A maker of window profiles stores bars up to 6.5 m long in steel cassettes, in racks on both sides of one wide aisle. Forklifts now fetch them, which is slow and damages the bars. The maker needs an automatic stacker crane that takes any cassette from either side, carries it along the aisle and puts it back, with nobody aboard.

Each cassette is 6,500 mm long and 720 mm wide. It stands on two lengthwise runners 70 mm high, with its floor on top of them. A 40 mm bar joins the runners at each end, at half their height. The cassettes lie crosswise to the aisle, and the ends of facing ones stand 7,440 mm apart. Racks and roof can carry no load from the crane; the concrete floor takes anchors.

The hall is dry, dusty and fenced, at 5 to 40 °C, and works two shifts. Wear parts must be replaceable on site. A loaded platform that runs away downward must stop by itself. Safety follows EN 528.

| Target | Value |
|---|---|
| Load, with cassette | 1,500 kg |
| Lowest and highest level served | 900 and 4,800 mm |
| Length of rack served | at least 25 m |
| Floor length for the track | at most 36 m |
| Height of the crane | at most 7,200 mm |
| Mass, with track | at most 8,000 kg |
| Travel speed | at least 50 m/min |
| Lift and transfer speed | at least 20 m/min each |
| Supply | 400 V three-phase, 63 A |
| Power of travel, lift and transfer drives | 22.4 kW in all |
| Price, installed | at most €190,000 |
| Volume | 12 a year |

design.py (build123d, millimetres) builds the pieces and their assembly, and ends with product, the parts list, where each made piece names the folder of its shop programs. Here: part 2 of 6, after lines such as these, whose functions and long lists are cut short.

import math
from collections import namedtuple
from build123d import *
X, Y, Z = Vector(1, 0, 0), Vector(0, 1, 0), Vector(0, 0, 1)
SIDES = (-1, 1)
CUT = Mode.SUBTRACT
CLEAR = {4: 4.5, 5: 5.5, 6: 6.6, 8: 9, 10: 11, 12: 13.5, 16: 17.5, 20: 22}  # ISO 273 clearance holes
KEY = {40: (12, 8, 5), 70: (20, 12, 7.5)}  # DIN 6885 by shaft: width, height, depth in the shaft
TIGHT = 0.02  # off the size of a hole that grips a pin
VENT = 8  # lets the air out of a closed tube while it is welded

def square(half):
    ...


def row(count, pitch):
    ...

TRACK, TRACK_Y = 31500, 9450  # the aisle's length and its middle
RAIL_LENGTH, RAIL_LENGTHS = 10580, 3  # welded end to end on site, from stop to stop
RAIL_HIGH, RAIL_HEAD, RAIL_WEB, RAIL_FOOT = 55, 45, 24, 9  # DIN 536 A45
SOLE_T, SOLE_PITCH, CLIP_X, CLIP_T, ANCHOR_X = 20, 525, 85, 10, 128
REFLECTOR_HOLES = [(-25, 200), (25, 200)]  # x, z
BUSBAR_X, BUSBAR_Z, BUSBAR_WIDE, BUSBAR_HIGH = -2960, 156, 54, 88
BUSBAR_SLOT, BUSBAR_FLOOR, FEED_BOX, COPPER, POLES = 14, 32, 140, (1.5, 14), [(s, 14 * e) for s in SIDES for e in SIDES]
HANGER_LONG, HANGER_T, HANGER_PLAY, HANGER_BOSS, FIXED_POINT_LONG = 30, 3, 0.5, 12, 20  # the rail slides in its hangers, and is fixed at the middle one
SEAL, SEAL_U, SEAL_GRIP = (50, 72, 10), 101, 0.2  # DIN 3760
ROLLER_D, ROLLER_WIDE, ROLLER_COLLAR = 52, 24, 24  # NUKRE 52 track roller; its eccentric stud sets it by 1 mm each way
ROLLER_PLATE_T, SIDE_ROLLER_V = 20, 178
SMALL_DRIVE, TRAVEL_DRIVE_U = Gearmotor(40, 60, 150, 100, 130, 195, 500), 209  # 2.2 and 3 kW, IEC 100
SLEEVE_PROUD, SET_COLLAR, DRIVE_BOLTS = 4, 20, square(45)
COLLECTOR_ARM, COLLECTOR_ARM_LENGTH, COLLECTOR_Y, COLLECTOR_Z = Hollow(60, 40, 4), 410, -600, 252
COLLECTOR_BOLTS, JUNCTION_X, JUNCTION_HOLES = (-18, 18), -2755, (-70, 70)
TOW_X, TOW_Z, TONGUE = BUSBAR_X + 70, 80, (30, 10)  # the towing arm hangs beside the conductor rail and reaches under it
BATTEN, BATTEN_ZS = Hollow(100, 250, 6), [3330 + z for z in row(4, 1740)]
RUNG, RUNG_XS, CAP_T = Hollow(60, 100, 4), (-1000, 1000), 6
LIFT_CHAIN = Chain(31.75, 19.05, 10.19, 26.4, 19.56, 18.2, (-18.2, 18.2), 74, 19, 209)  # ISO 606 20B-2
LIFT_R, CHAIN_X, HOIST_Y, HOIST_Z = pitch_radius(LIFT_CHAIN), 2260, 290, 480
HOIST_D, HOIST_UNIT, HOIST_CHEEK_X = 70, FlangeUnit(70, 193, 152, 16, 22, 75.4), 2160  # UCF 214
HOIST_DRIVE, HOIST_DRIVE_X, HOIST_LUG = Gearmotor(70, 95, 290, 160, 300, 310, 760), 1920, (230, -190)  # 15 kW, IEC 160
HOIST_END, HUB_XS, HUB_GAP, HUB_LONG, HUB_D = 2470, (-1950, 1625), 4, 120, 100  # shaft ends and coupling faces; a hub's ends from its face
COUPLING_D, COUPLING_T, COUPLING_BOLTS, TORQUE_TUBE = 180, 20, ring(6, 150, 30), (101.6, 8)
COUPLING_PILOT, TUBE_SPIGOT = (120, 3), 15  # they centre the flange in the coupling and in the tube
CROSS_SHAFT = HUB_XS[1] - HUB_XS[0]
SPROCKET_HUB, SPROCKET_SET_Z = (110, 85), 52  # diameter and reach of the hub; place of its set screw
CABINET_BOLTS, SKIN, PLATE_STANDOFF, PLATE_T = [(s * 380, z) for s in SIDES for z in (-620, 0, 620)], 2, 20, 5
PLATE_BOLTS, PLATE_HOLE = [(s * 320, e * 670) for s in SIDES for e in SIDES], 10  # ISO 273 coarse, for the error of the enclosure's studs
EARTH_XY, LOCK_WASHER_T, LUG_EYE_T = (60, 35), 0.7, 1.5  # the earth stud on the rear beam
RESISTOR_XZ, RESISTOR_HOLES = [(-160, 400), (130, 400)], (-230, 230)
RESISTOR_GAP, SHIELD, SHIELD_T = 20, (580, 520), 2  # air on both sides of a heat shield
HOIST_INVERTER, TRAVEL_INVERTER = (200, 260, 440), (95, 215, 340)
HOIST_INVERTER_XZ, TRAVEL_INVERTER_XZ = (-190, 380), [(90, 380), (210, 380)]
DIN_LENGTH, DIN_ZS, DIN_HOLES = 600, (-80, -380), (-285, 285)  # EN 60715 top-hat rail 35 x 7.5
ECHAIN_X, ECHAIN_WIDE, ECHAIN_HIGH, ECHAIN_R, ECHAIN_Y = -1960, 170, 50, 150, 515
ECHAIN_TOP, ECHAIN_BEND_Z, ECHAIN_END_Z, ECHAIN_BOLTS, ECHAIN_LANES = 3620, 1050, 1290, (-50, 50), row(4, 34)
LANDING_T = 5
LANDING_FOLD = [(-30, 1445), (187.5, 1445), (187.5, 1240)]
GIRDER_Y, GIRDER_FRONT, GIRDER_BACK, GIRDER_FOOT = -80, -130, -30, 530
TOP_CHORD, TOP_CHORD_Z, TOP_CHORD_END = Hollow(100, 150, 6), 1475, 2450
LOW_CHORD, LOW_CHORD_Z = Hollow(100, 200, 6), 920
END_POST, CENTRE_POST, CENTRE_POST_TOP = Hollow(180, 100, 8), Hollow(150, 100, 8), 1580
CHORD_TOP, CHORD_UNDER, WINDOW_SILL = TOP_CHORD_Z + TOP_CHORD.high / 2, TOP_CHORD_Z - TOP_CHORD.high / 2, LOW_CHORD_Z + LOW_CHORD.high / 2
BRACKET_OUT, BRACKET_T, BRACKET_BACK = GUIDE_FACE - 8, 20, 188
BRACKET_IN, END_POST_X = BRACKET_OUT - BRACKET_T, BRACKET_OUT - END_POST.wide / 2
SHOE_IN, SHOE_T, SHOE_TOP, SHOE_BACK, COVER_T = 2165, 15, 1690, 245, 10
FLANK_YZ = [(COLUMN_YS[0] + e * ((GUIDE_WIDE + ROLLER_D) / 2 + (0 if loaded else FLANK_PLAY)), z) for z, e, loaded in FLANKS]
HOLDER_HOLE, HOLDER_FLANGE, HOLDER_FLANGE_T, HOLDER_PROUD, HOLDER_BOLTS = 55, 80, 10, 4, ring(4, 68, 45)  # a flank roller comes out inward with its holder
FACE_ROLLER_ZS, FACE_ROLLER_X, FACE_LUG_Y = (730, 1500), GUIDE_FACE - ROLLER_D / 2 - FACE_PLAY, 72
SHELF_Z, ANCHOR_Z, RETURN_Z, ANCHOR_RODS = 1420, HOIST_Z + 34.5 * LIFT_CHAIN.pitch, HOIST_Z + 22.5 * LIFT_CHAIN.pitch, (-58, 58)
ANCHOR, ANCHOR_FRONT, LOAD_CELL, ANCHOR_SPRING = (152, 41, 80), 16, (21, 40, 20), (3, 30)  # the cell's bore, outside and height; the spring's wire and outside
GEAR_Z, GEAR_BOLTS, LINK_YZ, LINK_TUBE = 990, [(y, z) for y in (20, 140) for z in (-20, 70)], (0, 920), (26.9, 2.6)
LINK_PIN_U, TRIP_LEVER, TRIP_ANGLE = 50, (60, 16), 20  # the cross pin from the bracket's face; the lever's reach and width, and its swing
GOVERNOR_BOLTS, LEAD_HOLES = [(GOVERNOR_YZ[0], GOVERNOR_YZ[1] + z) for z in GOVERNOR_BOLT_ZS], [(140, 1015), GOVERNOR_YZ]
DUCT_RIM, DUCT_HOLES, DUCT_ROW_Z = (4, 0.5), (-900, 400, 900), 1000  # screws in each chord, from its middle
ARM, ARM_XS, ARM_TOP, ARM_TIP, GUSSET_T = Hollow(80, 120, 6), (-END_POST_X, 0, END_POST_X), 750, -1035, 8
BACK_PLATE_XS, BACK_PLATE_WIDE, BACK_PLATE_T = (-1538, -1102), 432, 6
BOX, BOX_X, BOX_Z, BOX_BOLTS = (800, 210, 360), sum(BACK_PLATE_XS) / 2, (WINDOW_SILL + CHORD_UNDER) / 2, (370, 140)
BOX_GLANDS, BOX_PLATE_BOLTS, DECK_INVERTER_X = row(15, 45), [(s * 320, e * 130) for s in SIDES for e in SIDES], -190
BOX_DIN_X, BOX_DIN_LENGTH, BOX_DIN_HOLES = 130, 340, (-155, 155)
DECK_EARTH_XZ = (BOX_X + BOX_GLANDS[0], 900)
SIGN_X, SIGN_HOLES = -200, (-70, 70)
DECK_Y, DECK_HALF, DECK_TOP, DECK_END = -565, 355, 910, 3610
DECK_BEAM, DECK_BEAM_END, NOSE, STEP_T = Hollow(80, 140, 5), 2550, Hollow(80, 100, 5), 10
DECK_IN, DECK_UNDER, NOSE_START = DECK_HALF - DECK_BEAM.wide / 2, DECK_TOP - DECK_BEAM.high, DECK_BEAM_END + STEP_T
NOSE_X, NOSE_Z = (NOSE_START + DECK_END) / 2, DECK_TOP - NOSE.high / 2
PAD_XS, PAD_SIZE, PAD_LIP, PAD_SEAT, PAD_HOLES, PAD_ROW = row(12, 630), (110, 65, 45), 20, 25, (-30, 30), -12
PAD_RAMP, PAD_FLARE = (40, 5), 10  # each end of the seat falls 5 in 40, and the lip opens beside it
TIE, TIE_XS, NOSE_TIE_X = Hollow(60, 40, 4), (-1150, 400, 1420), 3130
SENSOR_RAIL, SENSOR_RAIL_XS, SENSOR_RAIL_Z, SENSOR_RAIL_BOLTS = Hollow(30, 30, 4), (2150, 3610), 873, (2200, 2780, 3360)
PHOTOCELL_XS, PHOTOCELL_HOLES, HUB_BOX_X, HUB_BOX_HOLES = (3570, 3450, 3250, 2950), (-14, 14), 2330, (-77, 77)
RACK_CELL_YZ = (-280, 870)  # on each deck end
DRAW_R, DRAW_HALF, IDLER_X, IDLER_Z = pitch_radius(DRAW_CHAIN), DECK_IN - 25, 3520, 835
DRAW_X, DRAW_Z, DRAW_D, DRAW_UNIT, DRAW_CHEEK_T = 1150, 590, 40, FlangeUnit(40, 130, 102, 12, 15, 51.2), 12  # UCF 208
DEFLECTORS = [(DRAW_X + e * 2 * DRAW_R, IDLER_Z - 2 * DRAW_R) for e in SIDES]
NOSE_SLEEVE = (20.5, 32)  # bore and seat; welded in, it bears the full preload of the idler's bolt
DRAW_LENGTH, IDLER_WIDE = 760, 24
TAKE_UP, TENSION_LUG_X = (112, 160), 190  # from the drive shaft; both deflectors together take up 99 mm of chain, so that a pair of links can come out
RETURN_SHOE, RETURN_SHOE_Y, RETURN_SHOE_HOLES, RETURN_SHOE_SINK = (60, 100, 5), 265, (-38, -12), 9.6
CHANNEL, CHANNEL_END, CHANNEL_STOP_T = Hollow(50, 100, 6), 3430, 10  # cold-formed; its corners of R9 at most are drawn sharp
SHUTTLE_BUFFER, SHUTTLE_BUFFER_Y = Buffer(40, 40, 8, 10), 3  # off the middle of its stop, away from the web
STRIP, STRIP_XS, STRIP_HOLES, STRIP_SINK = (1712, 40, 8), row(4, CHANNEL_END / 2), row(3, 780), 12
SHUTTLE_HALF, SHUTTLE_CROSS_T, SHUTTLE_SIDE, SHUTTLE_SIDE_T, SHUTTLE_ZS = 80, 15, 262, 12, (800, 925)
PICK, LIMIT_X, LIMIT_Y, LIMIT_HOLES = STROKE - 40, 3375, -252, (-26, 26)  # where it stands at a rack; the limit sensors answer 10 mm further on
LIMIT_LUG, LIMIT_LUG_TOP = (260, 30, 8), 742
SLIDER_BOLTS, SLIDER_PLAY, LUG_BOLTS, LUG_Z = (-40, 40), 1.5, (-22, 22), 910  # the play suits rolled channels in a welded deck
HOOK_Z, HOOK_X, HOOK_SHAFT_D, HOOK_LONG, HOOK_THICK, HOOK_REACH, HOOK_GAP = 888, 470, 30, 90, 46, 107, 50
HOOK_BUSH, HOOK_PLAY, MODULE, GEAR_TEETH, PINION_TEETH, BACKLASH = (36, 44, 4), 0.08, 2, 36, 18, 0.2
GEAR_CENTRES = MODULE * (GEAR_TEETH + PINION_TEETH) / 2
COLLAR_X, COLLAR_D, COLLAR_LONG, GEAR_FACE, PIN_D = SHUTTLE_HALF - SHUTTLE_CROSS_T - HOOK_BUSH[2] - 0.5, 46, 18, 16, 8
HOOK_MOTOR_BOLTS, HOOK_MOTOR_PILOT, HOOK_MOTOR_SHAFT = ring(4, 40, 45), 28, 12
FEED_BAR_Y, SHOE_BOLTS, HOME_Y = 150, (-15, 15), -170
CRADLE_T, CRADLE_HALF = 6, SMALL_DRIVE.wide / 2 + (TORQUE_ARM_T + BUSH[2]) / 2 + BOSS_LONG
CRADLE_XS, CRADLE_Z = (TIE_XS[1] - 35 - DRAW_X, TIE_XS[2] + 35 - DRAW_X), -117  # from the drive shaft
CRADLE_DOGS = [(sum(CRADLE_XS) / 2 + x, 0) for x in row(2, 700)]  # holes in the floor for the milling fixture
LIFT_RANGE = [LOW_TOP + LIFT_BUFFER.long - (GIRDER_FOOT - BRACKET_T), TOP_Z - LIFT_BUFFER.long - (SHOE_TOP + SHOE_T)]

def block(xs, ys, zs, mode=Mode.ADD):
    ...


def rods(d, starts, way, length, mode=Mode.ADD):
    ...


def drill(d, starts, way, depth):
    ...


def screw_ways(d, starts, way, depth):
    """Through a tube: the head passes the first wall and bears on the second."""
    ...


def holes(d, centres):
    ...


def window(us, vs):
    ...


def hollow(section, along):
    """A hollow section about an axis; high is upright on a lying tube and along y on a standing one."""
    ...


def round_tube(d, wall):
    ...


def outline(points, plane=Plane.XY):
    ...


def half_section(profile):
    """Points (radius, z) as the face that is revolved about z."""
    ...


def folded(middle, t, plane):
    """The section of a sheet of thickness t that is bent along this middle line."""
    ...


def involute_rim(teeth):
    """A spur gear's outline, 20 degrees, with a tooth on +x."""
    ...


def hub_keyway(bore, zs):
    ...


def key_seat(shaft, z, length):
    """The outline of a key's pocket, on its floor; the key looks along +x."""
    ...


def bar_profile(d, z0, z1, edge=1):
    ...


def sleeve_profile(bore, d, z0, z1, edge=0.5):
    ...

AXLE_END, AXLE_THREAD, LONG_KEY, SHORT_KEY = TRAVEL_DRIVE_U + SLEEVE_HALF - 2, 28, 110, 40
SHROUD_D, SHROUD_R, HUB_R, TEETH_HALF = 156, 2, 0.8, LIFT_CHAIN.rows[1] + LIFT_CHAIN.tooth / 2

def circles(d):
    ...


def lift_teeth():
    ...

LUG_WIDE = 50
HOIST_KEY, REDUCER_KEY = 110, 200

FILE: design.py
SPROCKET_KEY_X = CHAIN_X - (SPROCKET_HUB[1] - TEETH_HALF) / 2
LONG_STUB, SHORT_STUB, HUB_KEY_Z = HOIST_END - HUB_XS[1] - HUB_GAP, HOIST_END + HUB_XS[0] - HUB_GAP, (HUB_GAP + HUB_LONG) / 2
SHORT_STUB_KEYS = [(HOIST_END - SPROCKET_KEY_X, HOIST_KEY), (SHORT_STUB + HUB_GAP - HUB_KEY_Z, HOIST_KEY)]
LONG_STUB_KEYS = [SHORT_STUB_KEYS[0], (HOIST_END - HOIST_DRIVE_X, REDUCER_KEY), (LONG_STUB + HUB_GAP - HUB_KEY_Z, HOIST_KEY)]


SHAFT_PLAY = 0.02  # g6 in H7


def keyed_shaft(d, length, keys):
    with BuildPart() as shaft:
        revolve(half_section(bar_profile(d - SHAFT_PLAY, 0, length)), Axis.Z)
        for z, key in keys:
            extrude(key_seat(d, z, key), d / 2, X, mode=CUT)
    return shaft.part


def make_hoist_drive_shaft():
    return keyed_shaft(HOIST_D, LONG_STUB, LONG_STUB_KEYS)


def make_hoist_stub_shaft():
    return keyed_shaft(HOIST_D, SHORT_STUB, SHORT_STUB_KEYS)


def make_foot_sprocket():
    d, reach = SPROCKET_HUB
    with BuildPart() as sprocket:
        lift_teeth()
        revolve(half_section(bar_profile(d, 0, reach)), Axis.Z)
        fillet(circles(d).sort_by(Axis.Z)[0], HUB_R)
        r = HOIST_D / 2
        revolve(half_section([(0, -TEETH_HALF), (r + 1, -TEETH_HALF), (r, 1 - TEETH_HALF), (r, reach - 1), (r + 1, reach), (0, reach)]), Axis.Z, mode=CUT)
        hub_keyway(HOIST_D, (-TEETH_HALF, reach))
        drill(10, [(-d / 2, 0, SPROCKET_SET_Z)], X, d / 2)
    return sprocket.part


def make_torque_tube():
    with BuildPart() as tube:
        extrude(round_tube(*TORQUE_TUBE), CROSS_SHAFT / 2 - COUPLING_T, both=True)
        drill(VENT, [(-TORQUE_TUBE[0] / 2, 0, 0)], X, 2 * TORQUE_TUBE[1])
    return tube.part


def make_tube_flange():
    """Its face on z = 0 bears on a gear coupling, whose grease it shuts in; the spigot is welded into the tube."""
    r, pilot, spigot, end = COUPLING_D / 2, COUPLING_PILOT[0] / 2 - 0.04, TORQUE_TUBE[0] / 2 - TORQUE_TUBE[1] - 0.2, COUPLING_T + TUBE_SPIGOT
    with BuildPart() as flange:
        revolve(half_section([(0, -COUPLING_PILOT[1]), (pilot - 1, -COUPLING_PILOT[1]), (pilot, 1 - COUPLING_PILOT[1]), (pilot, 0), (r - 1, 0), (r, 1), (r, COUPLING_T - 1), (r - 1, COUPLING_T),
                              (spigot, COUPLING_T), (spigot, end - 1), (spigot - 1, end), (0, end)]), Axis.Z)
        drill(CLEAR[12], [(x, y, 0) for x, y in COUPLING_BOLTS], Z, COUPLING_T)
    return flange.part


def ear_holes(size):
    return [-size[2] / 2 - 12, size[2] / 2 + 12]


def make_mounting_plate():
    with BuildPart() as plate:
        with BuildSketch(Plane.XZ):
            RectangleRounded(700, 1400, 10)
            holes(PLATE_HOLE, PLATE_BOLTS)
            holes(5, [(HOIST_INVERTER_XZ[0], HOIST_INVERTER_XZ[1] + dz) for dz in ear_holes(HOIST_INVERTER)])
            holes(5, [(x, z + dz) for x, z in TRAVEL_INVERTER_XZ for dz in ear_holes(TRAVEL_INVERTER)])
            holes(5, [(x, z) for x in DIN_HOLES for z in DIN_ZS])
        extrude(amount=PLATE_T, dir=Y)
    return plate.part


SHIELD_XZ = tuple(sum(span) / 2 for span in zip(*RESISTOR_XZ))


def make_heat_shield():
    with BuildPart() as shield:
        with BuildSketch():
            RectangleRounded(*SHIELD, 10)
            holes(CLEAR[6], [(x - SHIELD_XZ[0], z) for x, _ in RESISTOR_XZ for z in RESISTOR_HOLES])
        extrude(amount=SHIELD_T)
    return shield.part


# ---- Made pieces: platform girder and lift brackets

TOP_CHORD_X = (CENTRE_POST.wide / 2 + TOP_CHORD_END) / 2
LOW_CHORD_END = END_POST_X - END_POST.wide / 2
LOW_CHORD_X = (LOW_CHORD_END + CENTRE_POST.wide / 2) / 2


def make_top_chord():
    with BuildPart() as chord:
        extrude(hollow(TOP_CHORD, "x"), TOP_CHORD_END - TOP_CHORD_X, both=True)
        drill(5, [(SIGN_X + TOP_CHORD_X + x, -TOP_CHORD.wide / 2, 0) for x in SIGN_HOLES], Y, TOP_CHORD.wall)
    return chord.part


def make_chord_cap():
    with BuildPart() as cap:
        with BuildSketch(Plane.YZ):
            RectangleRounded(TOP_CHORD.wide - 4, TOP_CHORD.high - 4, 10)
        extrude(amount=CAP_T / 2, both=True)
    return cap.part


def make_lower_chord():
    with BuildPart() as chord:
        extrude(hollow(LOW_CHORD, "x"), (LOW_CHORD_END - CENTRE_POST.wide / 2) / 2, both=True)
        drill(VENT, [(0, 0, -LOW_CHORD.high / 2)], Z, LOW_CHORD.wall)
        drill(6, [(DECK_EARTH_XZ[0] + LOW_CHORD_X, LOW_CHORD.wide / 2, DECK_EARTH_XZ[1] - LOW_CHORD_Z)], -Y, LOW_CHORD.wall)
        drill(5, [(x, LOW_CHORD.wide / 2, DUCT_ROW_Z - LOW_CHORD_Z) for x in DUCT_HOLES], -Y, LOW_CHORD.wall)
    return chord.part


def make_end_post():
    with BuildPart() as post:
        extrude(hollow(END_POST, "z"), CHORD_UNDER - GIRDER_FOOT, Z)
        drill(VENT, [(0, END_POST.high / 2, 60)], -Y, END_POST.wall)
    return post.part


def make_centre_post():
    with BuildPart() as post:
        extrude(hollow(CENTRE_POST, "z"), CENTRE_POST_TOP - GIRDER_FOOT, Z)
    return post.part


def make_centre_rib():
    with BuildPart() as rib:
        with BuildSketch(Plane.YZ):
            Polygon((0, 0), (0, 640), (-20, 640), (-35, 620), (-35, 40), (-10, 0), align=None)
        extrude(amount=6, both=True)
    return rib.part


def make_post_foot():
    with BuildPart() as foot:
        with BuildSketch():
            with Locations((0, 75)):
                RectangleRounded(END_POST.wide, 270, 10)
        extrude(amount=BRACKET_T)
    return foot.part


def shoe_outline():
    """The head of a lift bracket, round the top chord."""
    front = GIRDER_FRONT + COVER_T
    return [(SHOE_BACK, CHORD_UNDER), (SHOE_BACK, SHOE_TOP - 120), (170, SHOE_TOP), (front, SHOE_TOP), (front, CHORD_TOP), (GIRDER_BACK, CHORD_TOP)]


def make_lift_bracket():
    vane = BATTEN_ZS[0] - LIFT_RANGE[0]  # this tab stands before the lower limit switch at the end of the stroke
    edge = [(GIRDER_BACK, GIRDER_FOOT), (BRACKET_BACK, GIRDER_FOOT), (BRACKET_BACK, vane - 50), (SHOE_BACK + 10, vane - 50), (SHOE_BACK + 10, vane + 50), (BRACKET_BACK, vane + 50),
            (BRACKET_BACK, CHORD_UNDER - 60), *shoe_outline()]
    with BuildPart() as bracket:
        with BuildSketch(Plane.YZ.shift_origin((0, 0, -GIRDER_FOOT))):
            Polygon(*edge, align=None)
            for z in FACE_ROLLER_ZS:
                window((22, 152), (z - 32, z + 32))
            holes(HOLDER_HOLE, FLANK_YZ)
            holes(6, [(y + a, z + b) for y, z in FLANK_YZ for a, b in HOLDER_BOLTS])
            holes(CLEAR[12], [(y, GEAR_Z + z) for y, z in GEAR_BOLTS])
            holes(CLEAR[12], GOVERNOR_BOLTS + LEAD_HOLES)
            holes(LINK_TUBE[0] + 1.1, [LINK_YZ])
        extrude(amount=BRACKET_T / 2, both=True)
    return bracket.part


def make_shoe_cheek():
    with BuildPart() as cheek:
        with BuildSketch(Plane.YZ.shift_origin((0, 0, -CHORD_UNDER))):
            Polygon((GIRDER_BACK, CHORD_UNDER), *shoe_outline(), align=None)
        extrude(amount=SHOE_T / 2, both=True)
    return cheek.part


SHOE_X, SHOE_WIDE = (SHOE_IN + BRACKET_OUT) / 2, BRACKET_OUT - SHOE_IN


def make_shoe_front():
    with BuildPart() as plate:
        with BuildSketch(Plane.XZ):
            Rectangle(SHOE_WIDE, SHOE_TOP - CHORD_TOP, align=(Align.CENTER, Align.MIN))
        extrude(amount=COVER_T / 2, both=True)
    return plate.part


def make_shoe_lid():
    with BuildPart() as lid:
        with BuildSketch():
            RectangleRounded(SHOE_WIDE, 220, 6, align=(Align.CENTER, Align.MIN))
        extrude(amount=SHOE_T)
    return lid.part


def make_anchor_shelf():
    x0, x1 = SHOE_IN + SHOE_T - CHAIN_X, BRACKET_IN - CHAIN_X
    with BuildPart() as shelf:
        with BuildSketch():
            with Locations(((x0 + x1) / 2, 0)):
                Rectangle(x1 - x0, 96)
            window((-LIFT_CHAIN.width / 2 - 2, LIFT_CHAIN.width / 2 + 2), (-17, 17))
            holes(CLEAR[20], [(x, 0) for x in ANCHOR_RODS])
        extrude(amount=BRACKET_T / 2, both=True)
    return shelf.part


CHAIN_PLAY, ANCHOR_CORNER = 0.25, 4  # round the chain in its anchor
ANCHOR_PIN_HOLE, ANCHOR_DRIFT_HOLE, ANCHOR_PIN_LONG = 10.25, 10, 95.8  # as wide as the chain's bushes; to knock a pin out; from rod to rod


def link_pins(chain):
    return row(2, chain.pitch)


def make_chain_anchor():
    """A clevis for one end of a lift chain. The rods shut its pins in."""
    wide, deep, high = ANCHOR
    with BuildPart() as anchor:
        with BuildSketch():
            with Locations((0, deep / 2 - ANCHOR_FRONT)):
                RectangleRounded(wide, deep, ANCHOR_CORNER)
            window((-LIFT_CHAIN.width / 2 - CHAIN_PLAY, LIFT_CHAIN.width / 2 + CHAIN_PLAY), (-ANCHOR_FRONT, LIFT_CHAIN.plate / 2 + CHAIN_PLAY))
            holes(CLEAR[20], [(x, 0) for x in ANCHOR_RODS])
        extrude(amount=high / 2, both=True)
        drill(ANCHOR_DRIFT_HOLE, [(-wide / 2, 0, z) for z in link_pins(LIFT_CHAIN)], X, wide)
        drill(ANCHOR_PIN_HOLE, [(wide / 2, 0, z) for z in link_pins(LIFT_CHAIN)], -X, wide / 2 + ANCHOR_RODS[1])
    return anchor.part


def make_roller_holder():
    """The stud's shoulder seats on z = 0, and its nut lies in the flange."""
    bore, r, flange, nut = ROLLER_COLLAR / 2, HOLDER_HOLE / 2 - 0.15, HOLDER_FLANGE / 2, 22
    shoulder = -HOLDER_PROUD - BRACKET_T
    back = shoulder - HOLDER_FLANGE_T
    with BuildPart() as holder:
        revolve(half_section([(bore, -0.5), (bore + 0.5, 0), (r - 1, 0), (r, -1), (r, shoulder), (flange - 0.5, shoulder), (flange, shoulder - 0.5), (flange, back + 0.5), (flange - 0.5, back),
                              (nut + 1, back), (nut, back + 1), (nut, -ROLLER_PLATE_T), (bore, -ROLLER_PLATE_T)]), Axis.Z)
        drill(CLEAR[6], [(x, y, back) for x, y in HOLDER_BOLTS], Z, HOLDER_FLANGE_T)
    return holder.part


def make_roller_lug():
    root = BRACKET_IN - FACE_ROLLER_X
    with BuildPart() as lug:
        with BuildSketch(Plane.XZ):
            Polygon((-36, -25), (-15, -55), (root, -55), (root, -31), (root + BRACKET_T, -31), (root + BRACKET_T, 31), (root, 31), (root, 55), (-15, 55), (-36, 25), align=None)
            holes(ROLLER_COLLAR, [(0, 0)])
        extrude(amount=ROLLER_PLATE_T / 2, both=True)
    return lug.part


LINK_END, LINK_PIN_X = BRACKET_OUT - 2, BRACKET_OUT - LINK_PIN_U


def make_safety_link():
    """Pinned to the trip shafts of both safety gears, so that they grip together."""
    with BuildPart() as tube:
        extrude(round_tube(*LINK_TUBE), LINK_END, both=True)
        drill(PIN_D - TIGHT, [(-LINK_TUBE[0] / 2, 0, s * LINK_PIN_X) for s in SIDES], X, LINK_TUBE[0])
    return tube.part


def make_link_lug():
    root = GIRDER_BACK - LINK_YZ[0]
    with BuildPart() as lug:
        with BuildSketch(Plane.YZ):
            Polygon((root, -40), (26, -20), (26, 20), (root, 40), align=None)
            holes(LINK_TUBE[0] + 1.1, [(0, 0)])
        extrude(amount=COVER_T / 2, both=True)
    return lug.part


def make_back_plate():
    with BuildPart() as plate:
        with BuildSketch(Plane.XZ):
            Rectangle(BACK_PLATE_WIDE, CHORD_UNDER - WINDOW_SILL)
            holes(6, [(BOX_X + BOX_BOLTS[0] - BACK_PLATE_XS[1], e * BOX_BOLTS[1]) for e in SIDES])
        extrude(amount=BACK_PLATE_T / 2, both=True)
    return plate.part


DECK_INVERTER = (190, 150, 230)


def make_box_plate():
    with BuildPart() as plate:
        with BuildSketch(Plane.XZ):
            RectangleRounded(690, 310, 10)
            holes(CLEAR[8], BOX_PLATE_BOLTS)
            holes(5, [(DECK_INVERTER_X, z) for z in ear_holes(DECK_INVERTER)])
            holes(5, [(BOX_DIN_X + x, 0) for x in BOX_DIN_HOLES])
        extrude(amount=PLATE_T, dir=Y)
    return plate.part


def make_chain_landing():
    with BuildPart() as bracket:
        extrude(folded(LANDING_FOLD, LANDING_T, Plane.YZ.shift_origin((0, 0, -ECHAIN_END_Z))), ECHAIN_WIDE / 2 - 13, both=True)
        drill(CLEAR[8], [(x, LANDING_FOLD[1][0] - LANDING_T / 2, 0) for x in ECHAIN_BOLTS], Y, LANDING_T)
    return bracket.part


def make_laser_target():
    with BuildPart() as target:
        with BuildSketch():
            Polygon((-30, 0), (30, 0), (30, 190), (20, 200), (-20, 200), (-30, 190), align=None)
        extrude(amount=CAP_T)
    return target.part


def make_load_plate():
    with BuildPart() as sign:
        with BuildSketch():
            RectangleRounded(170, 110, 8)
            holes(CLEAR[5], [(x, 0) for x in SIGN_HOLES])
        extrude(amount=2)
    return sign.part


# ---- Made pieces: deck

RETURN_SCREW_YS = [e * (RETURN_SHOE_Y + y) for e in SIDES for y in RETURN_SHOE_HOLES]


def make_deck_arm():
    with BuildPart() as arm:
        extrude(hollow(ARM, "y"), GIRDER_FRONT - ARM_TIP, -Y)
        drill(4, [(0, DECK_Y + y - GIRDER_FRONT, ARM.high / 2) for y in (FEED_BAR_Y, *RETURN_SCREW_YS)], -Z, ARM.wall)
    return arm.part


def make_arm_gusset():
    deep = ARM_TOP - ARM.high - GIRDER_FOOT - 5
    with BuildPart() as gusset:
        with BuildSketch(Plane.YZ):
            Polygon((0, 0), (-720, 0), (-720, -10), (-200, -deep), (0, -deep), align=None)
        extrude(amount=GUSSET_T / 2, both=True)
    return gusset.part


def make_deck_spacer():
    with BuildPart() as spacer:
        with BuildSketch():
            RectangleRounded(44, 56, 5)
        extrude(amount=DECK_UNDER - ARM_TOP)
    return spacer.part


def make_deck_tie():
    with BuildPart() as tie:
        extrude(hollow(TIE, "y"), DECK_HALF + 34, both=True)
        drill(4, [(0, y, TIE.high / 2) for y in (FEED_BAR_Y, *RETURN_SCREW_YS)], -Z, TIE.wall)
        drill(4, [(0, HOME_Y + y, TIE.high / 2) for y in PHOTOCELL_HOLES], -Z, TIE.wall)
    return tie.part


def make_deck_beam():
    """The outer side is +y."""
    with BuildPart() as beam:
        extrude(hollow(DECK_BEAM, "x"), DECK_BEAM_END, both=True)
        drill(5, [(x + dx, PAD_ROW, DECK_BEAM.high / 2) for x in PAD_XS if abs(x) < DECK_BEAM_END for dx in PAD_HOLES], -Z, DECK_BEAM.wall)
        drill(5, [(s * SENSOR_RAIL_BOLTS[0], DECK_BEAM.wide / 2, SENSOR_RAIL_Z - DECK_TOP + DECK_BEAM.high / 2) for s in SIDES], -Y, DECK_BEAM.wall)
    return beam.part


def make_deck_step():
    with BuildPart() as plate:
        with BuildSketch(Plane.YZ):
            RectangleRounded(DECK_BEAM.wide, DECK_BEAM.high, 2 * DECK_BEAM.wall)
        extrude(amount=STEP_T / 2, both=True)
    return plate.part


def make_deck_nose():
    """Drilled alike on both sides, so that it fits all four corners."""
    with BuildPart() as nose:
        extrude(hollow(NOSE, "x"), DECK_END - NOSE_X, both=True)
        drill(5, [(x + dx - NOSE_X, e * PAD_ROW, NOSE.high / 2) for x in PAD_XS if x > NOSE_START for dx in PAD_HOLES for e in SIDES], -Z, NOSE.wall)
        drill(5, [(x - NOSE_X, NOSE.wide / 2, SENSOR_RAIL_Z - NOSE_Z) for x in SENSOR_RAIL_BOLTS[1:]], -Y, NOSE.wide)
        drill(NOSE_SLEEVE[1], [(IDLER_X - NOSE_X, NOSE.wide / 2, IDLER_Z - NOSE_Z)], -Y, NOSE.wide)
    return nose.part


def make_nose_sleeve():
    with BuildPart() as sleeve:
        revolve(half_section(bar_profile(NOSE_SLEEVE[1] - 0.1, 0, NOSE.wide)), Axis.Z)
        drill(NOSE_SLEEVE[0], [(0, 0, 0)], Z, NOSE.wide)
    return sleeve.part


def make_nose_bracket():
    high = DECK_TOP - NOSE.high - ARM_TOP
    with BuildPart() as bracket:
        with BuildSketch(Plane.XZ):
            Polygon((-110, 0), (110, 0), (160, high - 15), (160, high), (-160, high), (-160, high - 15), align=None)
        extrude(amount=COVER_T / 2, both=True)
    return bracket.part


def make_deck_end():
    """Ties the two noses; the hooks reach out over its notch."""
    out, half = DECK_HALF + NOSE.wide / 2 + 6, NOSE.high / 2
    side = [(out, -half - 12), (out, half), (DECK_IN - 60, half), (DECK_IN - 120, -10)]
    with BuildPart() as plate:
        with BuildSketch(Plane.YZ):
            Polygon(*side, *[(-y, z) for y, z in side[::-1]], align=None)
            holes(4, [(RACK_CELL_YZ[0] + y, RACK_CELL_YZ[1] - NOSE_Z) for y in PHOTOCELL_HOLES])
        extrude(amount=COVER_T / 2, both=True)
    return plate.part


PAD_BORE, PAD_BORE_DEEP, PAD_FRONT = 11, 12, 5 - DECK_BEAM.wide / 2
PAD_LIP_Y, PAD_SLOPE = PAD_FRONT + PAD_SIZE[1] - PAD_LIP, math.degrees(math.atan(PAD_RAMP[1] / PAD_RAMP[0]))


def make_slide_pad():
    """Oil-filled cast polyamide. The cassette's runner slides on the seat; ramp and lip lead it in from both ends."""
    long, wide, high = PAD_SIZE
    reach = PAD_RAMP[0] + 5
    with BuildPart() as pad:
        block((-long / 2, long / 2), (PAD_FRONT, PAD_FRONT + wide), (0, high))
        block((-long / 2, long / 2), (PAD_FRONT, PAD_LIP_Y), (PAD_SEAT, high), CUT)
        with Locations(*[(x, PAD_ROW, PAD_SEAT) for x in PAD_HOLES]):
            CounterBoreHole(CLEAR[5] / 2, PAD_BORE / 2, PAD_BORE_DEEP, PAD_SEAT)
        for s in SIDES:
            ramp = Plane((s * (long / 2 - PAD_RAMP[0]), 0, PAD_SEAT), x_dir=X.rotate(Axis.Y, s * PAD_SLOPE), z_dir=Z.rotate(Axis.Y, s * PAD_SLOPE))
            lead_in = [(0, PAD_FRONT), (s * reach, PAD_FRONT), (s * reach, PAD_LIP_Y + PAD_FLARE), (0, PAD_LIP_Y)]
            extrude(outline(lead_in, ramp), high, ramp.z_dir, mode=CUT)
    return pad.part


def make_sensor_rail():
    x0, x1 = SENSOR_RAIL_XS
    with BuildPart() as rail:
        with BuildSketch(Plane.YZ):
            Rectangle(SENSOR_RAIL.wide, SENSOR_RAIL.high)
            Rectangle(SENSOR_RAIL.wide - 2 * SENSOR_RAIL.wall, SENSOR_RAIL.high - 2 * SENSOR_RAIL.wall, mode=CUT)
        extrude(amount=x1 - x0)
        screw_ways(5, [(x - x0, -SENSOR_RAIL.wide / 2, 0) for x in SENSOR_RAIL_BOLTS], Y, SENSOR_RAIL.wide)
        devices = [x + dx for x in PHOTOCELL_XS for dx in PHOTOCELL_HOLES] + [HUB_BOX_X + dx for dx in HUB_BOX_HOLES]
        drill(4, [(x - x0, -SENSOR_RAIL.wide / 2, 0) for x in devices], Y, SENSOR_RAIL.wall)
    return rail.part


# ---- Made pieces: extractor

def make_shuttle_track():
    """Half a channel with its back on the deck beam: the shuttle slides in it, and the chain on top of it."""
    with BuildPart() as track:
        with BuildSketch(Plane.XZ):
            Rectangle(CHANNEL.wide, CHANNEL.high, align=(Align.MIN, Align.CENTER))
            window((CHANNEL.wall, CHANNEL.wide), (CHANNEL.wall - CHANNEL.high / 2, CHANNEL.high / 2 - CHANNEL.wall))
        extrude(amount=CHANNEL_END / 2, both=True)
        drill(5, [(DECK_IN - DRAW_HALF, y + dy, CHANNEL.high / 2) for y in STRIP_XS[1:3] for dy in STRIP_HOLES], -Z, CHANNEL.wall)
    return track.part


def make_track_stop():
    with BuildPart() as stop:
        with BuildSketch(Plane.YZ):
            RectangleRounded(CHANNEL.wide - 4, CHANNEL.high - 4, 4)
            holes(SHUTTLE_BUFFER.stud, [(-SHUTTLE_BUFFER_Y, 0)])
        extrude(amount=CHANNEL_STOP_T / 2, both=True)
    return stop.part


def make_wear_strip():
    long, wide, thick = STRIP
    with BuildPart() as strip:
        block((-long / 2, long / 2), (-wide / 2, wide / 2), (0, thick))
        with Locations(*[(x, 0, thick) for x in STRIP_HOLES]):
            CounterSinkHole(CLEAR[5] / 2, STRIP_SINK / 2, thick, 90)
    return strip.part


def return_shoe_section():
    long, _, thick = RETURN_SHOE
    side = [(long / 2, 0), (long / 2, 1), (long / 2 - thick + 1, thick)]
    return side + [(-x, z) for x, z in side[::-1]]


def make_return_shoe():
    """Carries a chain's return strand over an arm or a tie. It is screwed down beside the chain; the outer side is +y."""
    _, wide, thick = RETURN_SHOE
    with BuildPart() as shoe:
        extrude(outline(return_shoe_section(), Plane.XZ), wide / 2, both=True)
        with Locations(*[(0, y, thick) for y in RETURN_SHOE_HOLES]):
            CounterSinkHole(CLEAR[4] / 2, RETURN_SHOE_SINK / 2, thick, 90)
    return shoe.part


LIMIT_LUG_X = NOSE_TIE_X + TIE.wide / 2


def make_limit_lug():
    long, wide, thick = LIMIT_LUG
    with BuildPart() as lug:
        with BuildSketch():
            Rectangle(long, wide, align=(Align.MIN, Align.CENTER))
            holes(4, [(LIMIT_X + x - LIMIT_LUG_X, 0) for x in LIMIT_HOLES])
        extrude(amount=-thick)
    return lug.part


def make_drive_cheek():
    """Carries the drive shaft's bearing and both deflectors; their slots take up the chain."""
    z = DEFLECTORS[0][1] - DRAW_Z
    side = [(75, -75), (225, z - 35), (225, DECK_UNDER - DRAW_Z)]
    with BuildPart() as cheek:
        with BuildSketch(Plane.XZ):
            Polygon(*side, *[(-x, h) for x, h in side[::-1]], align=None)
            holes(DRAW_D + 15, [(0, 0)])
            holes(DRAW_UNIT.bolt_d, square(DRAW_UNIT.bolts / 2))
            with Locations(*[(s * sum(TAKE_UP) / 2, z) for s in SIDES]):
                SlotCenterToCenter(TAKE_UP[1] - TAKE_UP[0], 20.5, mode=CUT)
        extrude(amount=DRAW_CHEEK_T / 2, both=True)
    return cheek.part


def make_tension_lug():
    with BuildPart() as lug:
        with BuildSketch(Plane.YZ):
            Rectangle(26, 40, align=(Align.MIN, Align.CENTER))
            holes(10, [(12, 0)])
        extrude(amount=7.5, both=True)
    return lug.part


def make_cradle_side():
    """The cradle guards the gearmotor from below, and takes its torque."""
    (x0, x1), top = CRADLE_XS, ARM_TOP - TIE.high - DRAW_Z
    with BuildPart() as side:
        with BuildSketch(Plane.XZ):
            Polygon((x0, CRADLE_Z), (x1, CRADLE_Z), (x1, top), (x1 - 95, top), (x1 - 95, -15), (x1 - 145, -65), (x0 + 120, -65), (x0 + 70, -15), (x0 + 70, top), (x0, top), align=None)
        extrude(amount=CRADLE_T / 2, both=True)
    return side.part


def make_cradle_floor():
    with BuildPart() as floor:
        with BuildSketch():
            with Locations((sum(CRADLE_XS) / 2, 0)):
                RectangleRounded(CRADLE_XS[1] - CRADLE_XS[0], 2 * (CRADLE_HALF + CRADLE_T + 8), 6)
            holes(CLEAR[6], CRADLE_DOGS)
        extrude(amount=-CRADLE_T)
    return floor.part


DRAW_HUB = 42  # reach of a drive sprocket's hub from its teeth
DRAW_KEY_V = DRAW_HALF - 17
DRAW_KEYS = [(DRAW_LENGTH / 2 - DRAW_KEY_V, SHORT_KEY), (DRAW_LENGTH / 2, LONG_KEY), (DRAW_LENGTH / 2 + DRAW_KEY_V, SHORT_KEY)]


def make_extractor_shaft():
    return keyed_shaft(DRAW_D, DRAW_LENGTH, DRAW_KEYS)


IDLER_SPACER = DECK_IN - DRAW_HALF - IDLER_WIDE / 2


def make_idler_spacer():
    with BuildPart() as spacer:
        revolve(half_section(sleeve_profile(20.5, 30, 0, IDLER_SPACER)), Axis.Z)
    return spacer.part


SHUTTLE_IN, SHUTTLE_CROSS_X = SHUTTLE_SIDE - SHUTTLE_SIDE_T, SHUTTLE_HALF - SHUTTLE_CROSS_T / 2
SHOE_Z = 820

def make_shuttle_cross():
    low, high = (z - HOOK_Z for z in SHUTTLE_ZS)
    with BuildPart() as plate:
        with BuildSketch(Plane.YZ):
            with Locations((0, (low + high) / 2)):
                Rectangle(2 * SHUTTLE_IN, high - low - 8)
            holes(HOOK_BUSH[0], [(0, 0)])
            holes(HOOK_MOTOR_PILOT + 0.5, [(GEAR_CENTRES, 0)])
            holes(CLEAR[5], [(GEAR_CENTRES + y, z) for y, z in HOOK_MOTOR_BOLTS])
            holes(5, [(FEED_BAR_Y + y, SHOE_Z - HOOK_Z) for y in SHOE_BOLTS])
        extrude(amount=SHUTTLE_CROSS_T / 2, both=True)
    return plate.part


def make_shuttle_side():
    low, high = (z - IDLER_Z for z in SHUTTLE_ZS)
    with BuildPart() as plate:
        with BuildSketch(Plane.XZ):
            with Locations((0, (low + high) / 2)):
                RectangleRounded(2 * SHUTTLE_HALF + 20, high - low, 5)
            holes(CLEAR[10], [(x, 0) for x in SLIDER_BOLTS])
            holes(CLEAR[8], [(x, LUG_Z - IDLER_Z) for x in LUG_BOLTS])
        extrude(amount=SHUTTLE_SIDE_T / 2, both=True)
    return plate.part


SLIDER_SIZE = (2 * SHUTTLE_HALF, CHANNEL.high - 2 * CHANNEL.wall - SLIDER_PLAY, DECK_IN - CHANNEL.wall - SHUTTLE_SIDE - SLIDER_PLAY)
SLIDER_THREAD, SLIDER_CHAMFER = 32, 8  # the chamfers clear the channel's round corners


def make_shuttle_slider():
    long, high, thick = SLIDER_SIZE
    with BuildPart() as slider:
        with BuildSketch():
            with Locations((0, 0.05 - SLIDER_PLAY / 2)):  # it rests on the lower flange
                Rectangle(long, high)
            chamfer(vertices(), 4)
        extrude(amount=thick, dir=-Z)
        for s in SIDES:
            edge = s * high / 2 + 0.05 - SLIDER_PLAY / 2
            extrude(outline([(edge, -thick), (edge, SLIDER_CHAMFER - thick), (edge - s * SLIDER_CHAMFER, -thick)], Plane.YZ), long / 2, both=True, mode=CUT)
        drill(10, [(x, 0, 0) for x in SLIDER_BOLTS], -Z, SLIDER_THREAD)
    return slider.part


def make_hook_bush():
    d, flange, thick = HOOK_BUSH
    bore, r = HOOK_SHAFT_D / 2, d / 2 + 0.03
    with BuildPart() as bush:
        revolve(half_section([(bore, 0.5 - SHUTTLE_CROSS_T), (bore + 0.5, -SHUTTLE_CROSS_T), (r - 0.5, -SHUTTLE_CROSS_T), (r, 0.5 - SHUTTLE_CROSS_T), (r, 0), (flange / 2, 0), (flange / 2, thick),
                              (bore + 0.5, thick), (bore, thick - 0.5)]), Axis.Z)
    return bush.part


PIN_XS = [s * x for x in (COLLAR_X - COLLAR_LONG / 2, HOOK_X) for s in SIDES]


def make_hook_shaft():
    end = HOOK_X + 25
    with BuildPart() as shaft:
        revolve(half_section(bar_profile(HOOK_SHAFT_D - HOOK_PLAY, -end, end)), Axis.Z)
        drill(PIN_D - TIGHT, [(0, -HOOK_SHAFT_D / 2, z) for z in PIN_XS], Y, HOOK_SHAFT_D)
    return shaft.part


HOOK_THROAT, HOOK_CORNER, HOOK_LEAD = 40, 9, 8


def make_hook():
    """A fork that straddles the cassette's end bar, so that it both pulls and pushes."""
    half, gap, lead = HOOK_LONG / 2, HOOK_GAP / 2, HOOK_LEAD
    side = [(-HOOK_THICK / 2, half), (HOOK_REACH, half), (HOOK_REACH, gap + lead), (HOOK_REACH - 2 * lead, gap), (HOOK_THROAT, gap)]
    with BuildPart() as hook:
        with BuildSketch(Plane.XZ):
            Polygon(*side, *[(x, -z) for x, z in side[::-1]], align=None)
            fillet(vertices().filter_by_position(Axis.X, HOOK_THROAT - 1, HOOK_THROAT + 1), HOOK_CORNER)
            holes(PIN_D, [(0, 0)])
        extrude(amount=HOOK_THICK / 2, both=True)
        drill(HOOK_SHAFT_D, [(0, 0, -half)], Z, HOOK_LONG)
    return hook.part


def make_thrust_collar():
    with BuildPart() as collar:
        revolve(half_section(sleeve_profile(HOOK_SHAFT_D, COLLAR_D, 0, COLLAR_LONG)), Axis.Z)
        drill(PIN_D, [(0, -COLLAR_D / 2, COLLAR_LONG / 2)], Y, COLLAR_D)
    return collar.part


def make_hook_gear():
    with BuildPart() as gear:
        extrude(Pos(0, 0, COLLAR_LONG) * involute_rim(GEAR_TEETH), GEAR_FACE, Z)
        rods(COLLAR_D, [(0, 0, 0)], Z, COLLAR_LONG)
        drill(HOOK_SHAFT_D, [(0, 0, 0)], Z, COLLAR_LONG + GEAR_FACE)
        drill(PIN_D, [(0, -COLLAR_D / 2, COLLAR_LONG / 2)], Y, COLLAR_D)
    return gear.part


PINION_HUB = (26, 14)


def make_hook_pinion():
    d, long = PINION_HUB
    with BuildPart() as pinion:
        extrude(Pos(0, 0, long) * involute_rim(PINION_TEETH), GEAR_FACE, Z)
        rods(d, [(0, 0, 0)], Z, long)
        drill(HOOK_MOTOR_SHAFT, [(0, 0, 0)], Z, long + GEAR_FACE)
        drill(5, [(0, d / 2, long / 2)], -Y, d / 2)
    return pinion.part


# ---- Bought pieces, to their catalogue sizes

HEXAGON = {8: (13, 5.3, 6.8), 10: (16, 6.4, 8.4), 12: (18, 7.5, 10.8), 16: (24, 10, 14.8), 20: (30, 12.5, 18)}  # across flats, head, nut
SOCKET = {4: (7, 3), 5: (8.5, 4), 6: (10, 5), 8: (13, 6), 10: (16, 8), 12: (18, 10), 20: (30, 17)}  # head, key
WASHER = {5: (5.3, 10, 1), 16: (17, 30, 3)}  # bore, outside, thickness
PITCH = {4: 0.7, 5: 0.8, 6: 1, 8: 1.25, 10: 1.5, 12: 1.75, 16: 2, 20: 2.5, 22: 1.5}


def hexagon(flats, z0, z1, mode=Mode.ADD):
    with BuildSketch(Plane.XY.offset(z0)) as sketch:
        RegularPolygon(flats / 2, 6, major_radius=False)
    extrude(sketch.sketch, z1 - z0, Z, mode=mode)


def make_fastener(standard):
    kind, size = standard.split()
    d, length = (*(float(v) for v in size.lstrip("M").split("x")), 0)[:2]
    with BuildPart() as part:
        if kind == "ISO4032":
            hexagon(HEXAGON[d][0], 0, HEXAGON[d][2])
            drill(d, [(0, 0, 0)], Z, HEXAGON[d][2])
        elif kind == "ISO7089":
            revolve(half_section(sleeve_profile(*WASHER[d][:2], 0, WASHER[d][2], 0.1)), Axis.Z)
        elif kind == "ISO2338":
            revolve(half_section(bar_profile(d, 0, length, d / 10)), Axis.Z)
        else:
            rods(d, [(0, 0, 0)], -Z, length)
        if kind == "ISO4017":
            hexagon(HEXAGON[d][0], 0, HEXAGON[d][1])
        if kind == "ISO4762":
            rods(SOCKET[d][0], [(0, 0, 0)], Z, d)
            hexagon(SOCKET[d][1], d / 2, d, CUT)
        if kind == "ISO7380":
            revolve(half_section([(0, 0), (0.875 * d, 0), (0.875 * d, 0.1 * d), (0.7 * d, 0.36 * d), (0.36 * d, 0.55 * d), (0, 0.55 * d)]), Axis.Z)
            hexagon(0.6 * d, 0.2 * d, 0.55 * d, CUT)
        if kind == "ISO10642":
            revolve(half_section([(0, 0), (1.12 * d, 0), (d / 2, -0.62 * d), (0, -0.62 * d)]), Axis.Z)
        if kind in ("ISO10642", "ISO4026"):
            hexagon(d / 2, -d / 3, 0, CUT)
    return part.part


def make_floor_rail():
    side = [(62.5, 0), (62.5, RAIL_FOOT), (40, RAIL_FOOT), (18, 14), (RAIL_WEB / 2, 20), (RAIL_WEB / 2, 33), (RAIL_HEAD / 2, 35), (RAIL_HEAD / 2, RAIL_HIGH - 2), (RAIL_HEAD / 2 - 2, RAIL_HIGH)]
    with BuildPart() as rail:
        extrude(outline(side + [(-x, z) for x, z in side[::-1]], Plane.XZ), RAIL_LENGTH / 2, both=True)
    return rail.part


def make_rail_clip():
    foot, top = 62.7 - CLIP_X, RAIL_FOOT + CLIP_T
    with BuildPart() as clip:
        extrude(outline([(foot, 0), (24, 0), (24, top - 4), (20, top), (foot - 6, top), (foot - 14, RAIL_FOOT + 3), (foot - 14, RAIL_FOOT), (foot, RAIL_FOOT)], Plane.XZ), 25, both=True)
        drill(CLEAR[16], [(0, 0, 0)], Z, top)
    return clip.part


def make_buffer(size):
    r, edge = size.d / 2, size.d / 8
    with BuildPart() as buffer:
        revolve(half_section([(0, -size.stud_long), (size.stud / 2, -size.stud_long), (size.stud / 2, 0), (r, 0), (r, size.long - edge), (r - 0.3 * edge, size.long - 0.3 * edge), (r - edge, size.long), (0, size.long)]), Axis.Z)
    return buffer.part


def make_reflector():
    with BuildPart() as reflector:
        block((-75, 75), (0, 4), (180, 430))
        drill(CLEAR[6], [(x, 0, z) for x, z in REFLECTOR_HOLES], Y, 4)
    return reflector.part


def make_conductor_rail():
    """A PVC housing with pockets for four copper strips, that is open only below, with the feed box at its far end."""
    w, h = BUSBAR_WIDE / 2, BUSBAR_HIGH / 2
    with BuildPart() as rail:
        with BuildSketch(Plane.XZ):
            RectangleRounded(BUSBAR_WIDE, BUSBAR_HIGH, 6)
            window((-BUSBAR_SLOT, BUSBAR_SLOT), (-BUSBAR_FLOOR, BUSBAR_FLOOR + 2))
            window((-5.5, 5.5), (-h, 0))  # too narrow for a finger
        extrude(amount=TRACK / 2, both=True)
        block((-w - 15, w + 15), (TRACK / 2 - 5, TRACK / 2 + FEED_BOX), (-h - 15, h + 15))
        drill(40, [(0, TRACK / 2 + FEED_BOX, 0)], -Y, 40)
        for s, z in POLES:
            block((s * BUSBAR_SLOT, s * (BUSBAR_SLOT + COPPER[0])), COPPER_YS, (z - COPPER[1] / 2, z + COPPER[1] / 2), CUT)
    return rail.part


COPPER_YS = (300 - TRACK / 2, TRACK / 2 + FEED_BOX - 40)


def make_rail_collar(play, long):
    """A steel band round the conductor rail, whose lips carry it on both sides of its slot."""
    w, h = BUSBAR_WIDE / 2 + play, BUSBAR_HIGH / 2 + play
    with BuildPart() as collar:
        with BuildSketch(Plane.XZ):
            with Locations((0, play)):
                RectangleRounded(2 * (w + HANGER_T), 2 * (h + HANGER_T), 6 + HANGER_T)
                RectangleRounded(2 * w, 2 * h, 6, mode=CUT)
            window((-BUSBAR_SLOT, BUSBAR_SLOT), (-2 * h, 0))
        extrude(amount=long / 2, both=True)
    return collar.part


HANGER_BACK = BUSBAR_WIDE / 2 + HANGER_PLAY + HANGER_BOSS


def make_sliding_hanger():
    with BuildPart() as hanger:
        add(make_rail_collar(HANGER_PLAY, HANGER_LONG))
        block((-HANGER_BACK, HANGER_BOSS - HANGER_BACK - 1), (-HANGER_LONG / 2, HANGER_LONG / 2), (-15, 15))
        drill(8, [(-HANGER_BACK, 0, 0)], X, HANGER_BOSS - 1)
    return hanger.part


def make_conductor_cap():
    with BuildPart() as cap:
        with BuildSketch(Plane.XZ.offset(4)):
            RectangleRounded(BUSBAR_WIDE + 6, BUSBAR_HIGH + 6, 9)
        extrude(amount=-30)
        with BuildSketch(Plane.XZ):
            RectangleRounded(BUSBAR_WIDE, BUSBAR_HIGH, 6)
        extrude(amount=-26, mode=CUT)
    return cap.part


def make_contact(*sizes):
    """A copper strip or a carbon brush."""
    with BuildPart() as contact:
        Box(*sizes)
    return contact.part


def make_mains_gland():
    with BuildPart() as gland:
        rods(40, [(0, 0, 0)], -Z, 12)
        hexagon(50, 0, 8)
        revolve(half_section([(0, 8), (22, 8), (22, 32), (17, 40), (0, 40)]), Axis.Z)
        hexagon(46, 14, 28)
        drill(24, [(0, 0, -12)], Z, 52)
    return gland.part


def make_earth_lug():
    with BuildPart() as lug:
        rods(13, [(0, 0, 0)], Z, LUG_EYE_T)
        block((-4, 4), (0, 14), (0, LUG_EYE_T))
        block((-4.5, 4.5), (13, 30), (0, 9))
        drill(6.4, [(0, 0, 0)], Z, LUG_EYE_T)
    return lug.part


def make_lock_washer():
    with BuildPart() as washer:
        with BuildSketch():
            Circle(4.5)
            with PolarLocations(4.5, 12):
                Rectangle(2, 1.5)
            holes(6.4, [(0, 0)])
        extrude(amount=LOCK_WASHER_T)
    return washer.part


COLLECTOR_UNDER, BRUSH, TROLLEY_PLAY = COLLECTOR_Z - COLLECTOR_ARM.high / 2, (8, 80, 10), 2
BRUSHES = [*((s, -50, z) for s, z in POLES), (POLES[-1][0], 50, POLES[-1][1])]  # the earth has two


def make_current_collector():
    """A trolley that rolls in the conductor rail. The towing arm's tongue lies loose in the window of its terminal box."""
    half, box, wheel = BUSBAR_SLOT - TROLLEY_PLAY, TOW_Z - BUSBAR_Z, 24
    with BuildPart() as collector:
        block((-half, half), (-110, 110), (-26, 28))
        rods(wheel, [(-half, e * 95, wheel / 2 - BUSBAR_FLOOR + 0.02) for e in SIDES], X, 2 * half)
        block((-3.5, 3.5), (-70, 70), (box, 0))
        block((-30, 30), (-70, 70), (box - 20, box + 20))
        block((-30, 30), (-TONGUE[0] / 2 - 0.5, TONGUE[0] / 2 + 0.5), (box - 15, box + 15), CUT)
        with Locations([(s * (BUSBAR_SLOT - BRUSH[0] / 2), y, z) for s, y, z in BRUSHES]):
            Box(*BRUSH, mode=CUT)
    return collector.part


def make_towing_arm():
    """It pushes the collector along the aisle only, and lets it float 10 mm up, down and sideways."""
    (wide, thick), z = TONGUE, TOW_Z - COLLECTOR_UNDER
    with BuildPart() as arm:
        block((-30, 30), (-20, 20), (-20, 0))
        block((-thick / 2, thick / 2), (-wide / 2, wide / 2), (z, 0))
        block((BUSBAR_X - TOW_X - 20, thick / 2), (-wide / 2, wide / 2), (z - thick / 2, z + thick / 2))
        drill(8, [(x, 0, 0) for x in COLLECTOR_BOLTS], -Z, 18)
    return arm.part


def make_junction_box():
    with BuildPart() as box:
        with BuildSketch(Plane.XZ):
            RectangleRounded(200, 150, 10)
        extrude(amount=75)
        with BuildSketch(Plane.XZ.offset(75)):
            RectangleRounded(204, 154, 12)
        extrude(amount=15)
        drill(6, [(x, 0, 0) for x in JUNCTION_HOLES], -Y, 14)
    return box.part


def bearing_races(size):
    bore, outside, wide = size
    depth = (outside - bore) / 2
    return bore / 2, bore / 2 + 0.3 * depth, bore / 2 + 0.55 * depth, bore / 2 + 0.72 * depth, outside / 2, wide


def make_bearing_inner(size):
    bore, land, _, race, _, wide = bearing_races(size)
    with BuildPart() as inner:
        revolve(half_section([(bore, 1), (bore + 1, 0), (land, 0), (land, 3), (race, 3), (race, wide - 3), (land, wide - 3), (land, wide), (bore + 1, wide), (bore, wide - 1)]), Axis.Z)
    return inner.part


def make_bearing_outer(size):
    _, _, lip, race, out, wide = bearing_races(size)
    with BuildPart() as outer:
        revolve(half_section([(lip, 0), (out - 1, 0), (out, 1), (out, wide - 1), (out - 1, wide), (lip, wide), (lip, wide - 2.97), (race + 0.03, wide - 2.97), (race + 0.03, 2.97), (lip, 2.97)]), Axis.Z)
    return outer.part


def make_shaft_seal():
    r, out, wide = SEAL[0] / 2 - 0.4, SEAL[1] / 2 + SEAL_GRIP, SEAL[2]
    with BuildPart() as seal:
        revolve(half_section([(out, 0), (out, wide), (r + 2, wide), (r, 3), (r + 2, 2), (r + 4, wide - 2), (out - 2, wide - 2), (out - 2, 0)]), Axis.Z)
    return seal.part


def make_sealing_cap():
    with BuildPart() as cap:
        rods(SEAL[1] + 2 * SEAL_GRIP, [(0, 0, 0)], Z, SEAL[2])
        drill(SEAL[1] - 4, [(0, 0, 0)], Z, SEAL[2] - 2)
    return cap.part


def make_roller_stud():
    w = ROLLER_WIDE
    with BuildPart() as stud:
        revolve(half_section([(0, -41), (10, -41), (10, -18), (ROLLER_COLLAR / 2, -18), (ROLLER_COLLAR / 2, 0), (18, 0), (18, 2), (15, 2), (15, w), (18, w), (18, w + 2), (0, w + 2)]), Axis.Z)
        for zs in ((w - 4, w + 2), (-41, -35)):  # a key sets the eccentric from either end
            hexagon(10, *zs, CUT)
    return stud.part


def make_roller_ring():
    w, r = ROLLER_WIDE, ROLLER_D / 2
    with BuildPart() as tyre:
        revolve(half_section([(15.03, 2.05), (18.5, 2.05), (18.5, 1), (r - 1, 1), (r, 2), (r, w), (r - 1, w + 1), (18.5, w + 1), (18.5, w - 0.05), (15.03, w - 0.05)]), Axis.Z)
    return tyre.part


def make_key(shaft, length):
    wide, high, _ = KEY[shaft]
    with BuildPart() as key:
        extrude(key_seat(shaft, 0, length), high, X)
    return key.part


def terminal_box(size):
    """Its middle along the motor, its half width and its top."""
    return size.front + 0.42 * size.motor_length, 0.24 * size.motor_d, size.motor_d / 2 + 52


def gear_case(size):
    """Bevel reducer about z, with the brake motor, its fan cowl and its encoder along x."""
    r, start, end = size.motor_d / 2, size.front, size.front + size.motor_length
    middle, half, top = terminal_box(size)
    with BuildPart() as case:
        with BuildSketch():
            with Locations(((size.front - size.half) / 2, 0)):
                RectangleRounded(size.front + size.half, 2 * size.half, size.half / 3)
        extrude(amount=size.wide / 2, both=True)
        rods(1.7 * r, [(start - 10, 0, 0)], X, 0.6 * size.motor_length)
        rods(2 * r, [(start + 25, 0, 0)], X, 16)
        with BuildSketch(Plane.YZ.offset(start + 55)):
            with PolarLocations(0.88 * r, 20, 9):
                Rectangle(0.2 * r, 4)
        extrude(amount=0.6 * size.motor_length - 55)
        rods(2 * r, [(start + 0.58 * size.motor_length, 0, 0)], X, 0.42 * size.motor_length)
        chamfer(case.edges().group_by(Axis.X)[-1], r / 5)
        rods(60, [(end, 0, 0)], X, 45)
        block((middle - 1.2 * half, middle + 1.2 * half), (0.7 * r, top), (-half, half))
        drill(size.sleeve + 0.1, [(0, 0, -size.wide / 2)], Z, size.wide)
        drill(1.6 * size.half + 2, [(0, 0, -20.05)], Z, 40.1)
    return case.part


def make_small_gearmotor():
    with BuildPart() as motor:
        add(gear_case(SMALL_DRIVE))
        for s in SIDES:
            drill(10, [(x, y, s * SMALL_DRIVE.wide / 2) for x, y in DRIVE_BOLTS], Z * -s, 20)
    return motor.part


def make_hoist_gearmotor():
    """With the maker's torque arm and its rubber bush underneath."""
    x, y = HOIST_LUG
    with BuildPart() as motor:
        add(gear_case(HOIST_DRIVE))
        extrude(outline([(x - 90, y + 40), (x - 22, y - 28), (x + 22, y - 28), (x + 50, y + 50)]), LUG_WIDE / 2, both=True)
        drill(20.2, [(x, y, -LUG_WIDE / 2)], Z, LUG_WIDE)
    return motor.part


def make_hollow_shaft(size, collar=0):
    """A reducer's output with its last wheel; a collar for a set screw may stand on one end."""
    half = size.wide / 2 + SLEEVE_PROUD
    with BuildPart() as shaft:
        revolve(half_section(sleeve_profile(size.bore, size.sleeve, -half - collar, half, 1)), Axis.Z)
        revolve(half_section(sleeve_profile(size.sleeve - 4, 1.6 * size.half, -20, 20)), Axis.Z)
        hub_keyway(size.bore, (-half - collar, half))
        if collar:
            drill(8, [(0, 0, -half - collar / 2)], -X, size.sleeve / 2)
    return shaft.part


CROWN, HUB_SET_Z = (112, 34, 50), 80  # the tip circle of a gear coupling's crowned teeth, and their ends


def make_coupling_hub():
    with BuildPart() as hub:
        revolve(half_section(sleeve_profile(HOIST_D, HUB_D, HUB_GAP, HUB_LONG, 1)), Axis.Z)
        revolve(half_section(sleeve_profile(HUB_D - 4, *CROWN, 2)), Axis.Z)
        hub_keyway(HOIST_D, (HUB_GAP, HUB_LONG))
        drill(10, [(-HUB_D / 2, 0, HUB_SET_Z)], X, HUB_D / 2)
    return hub.part
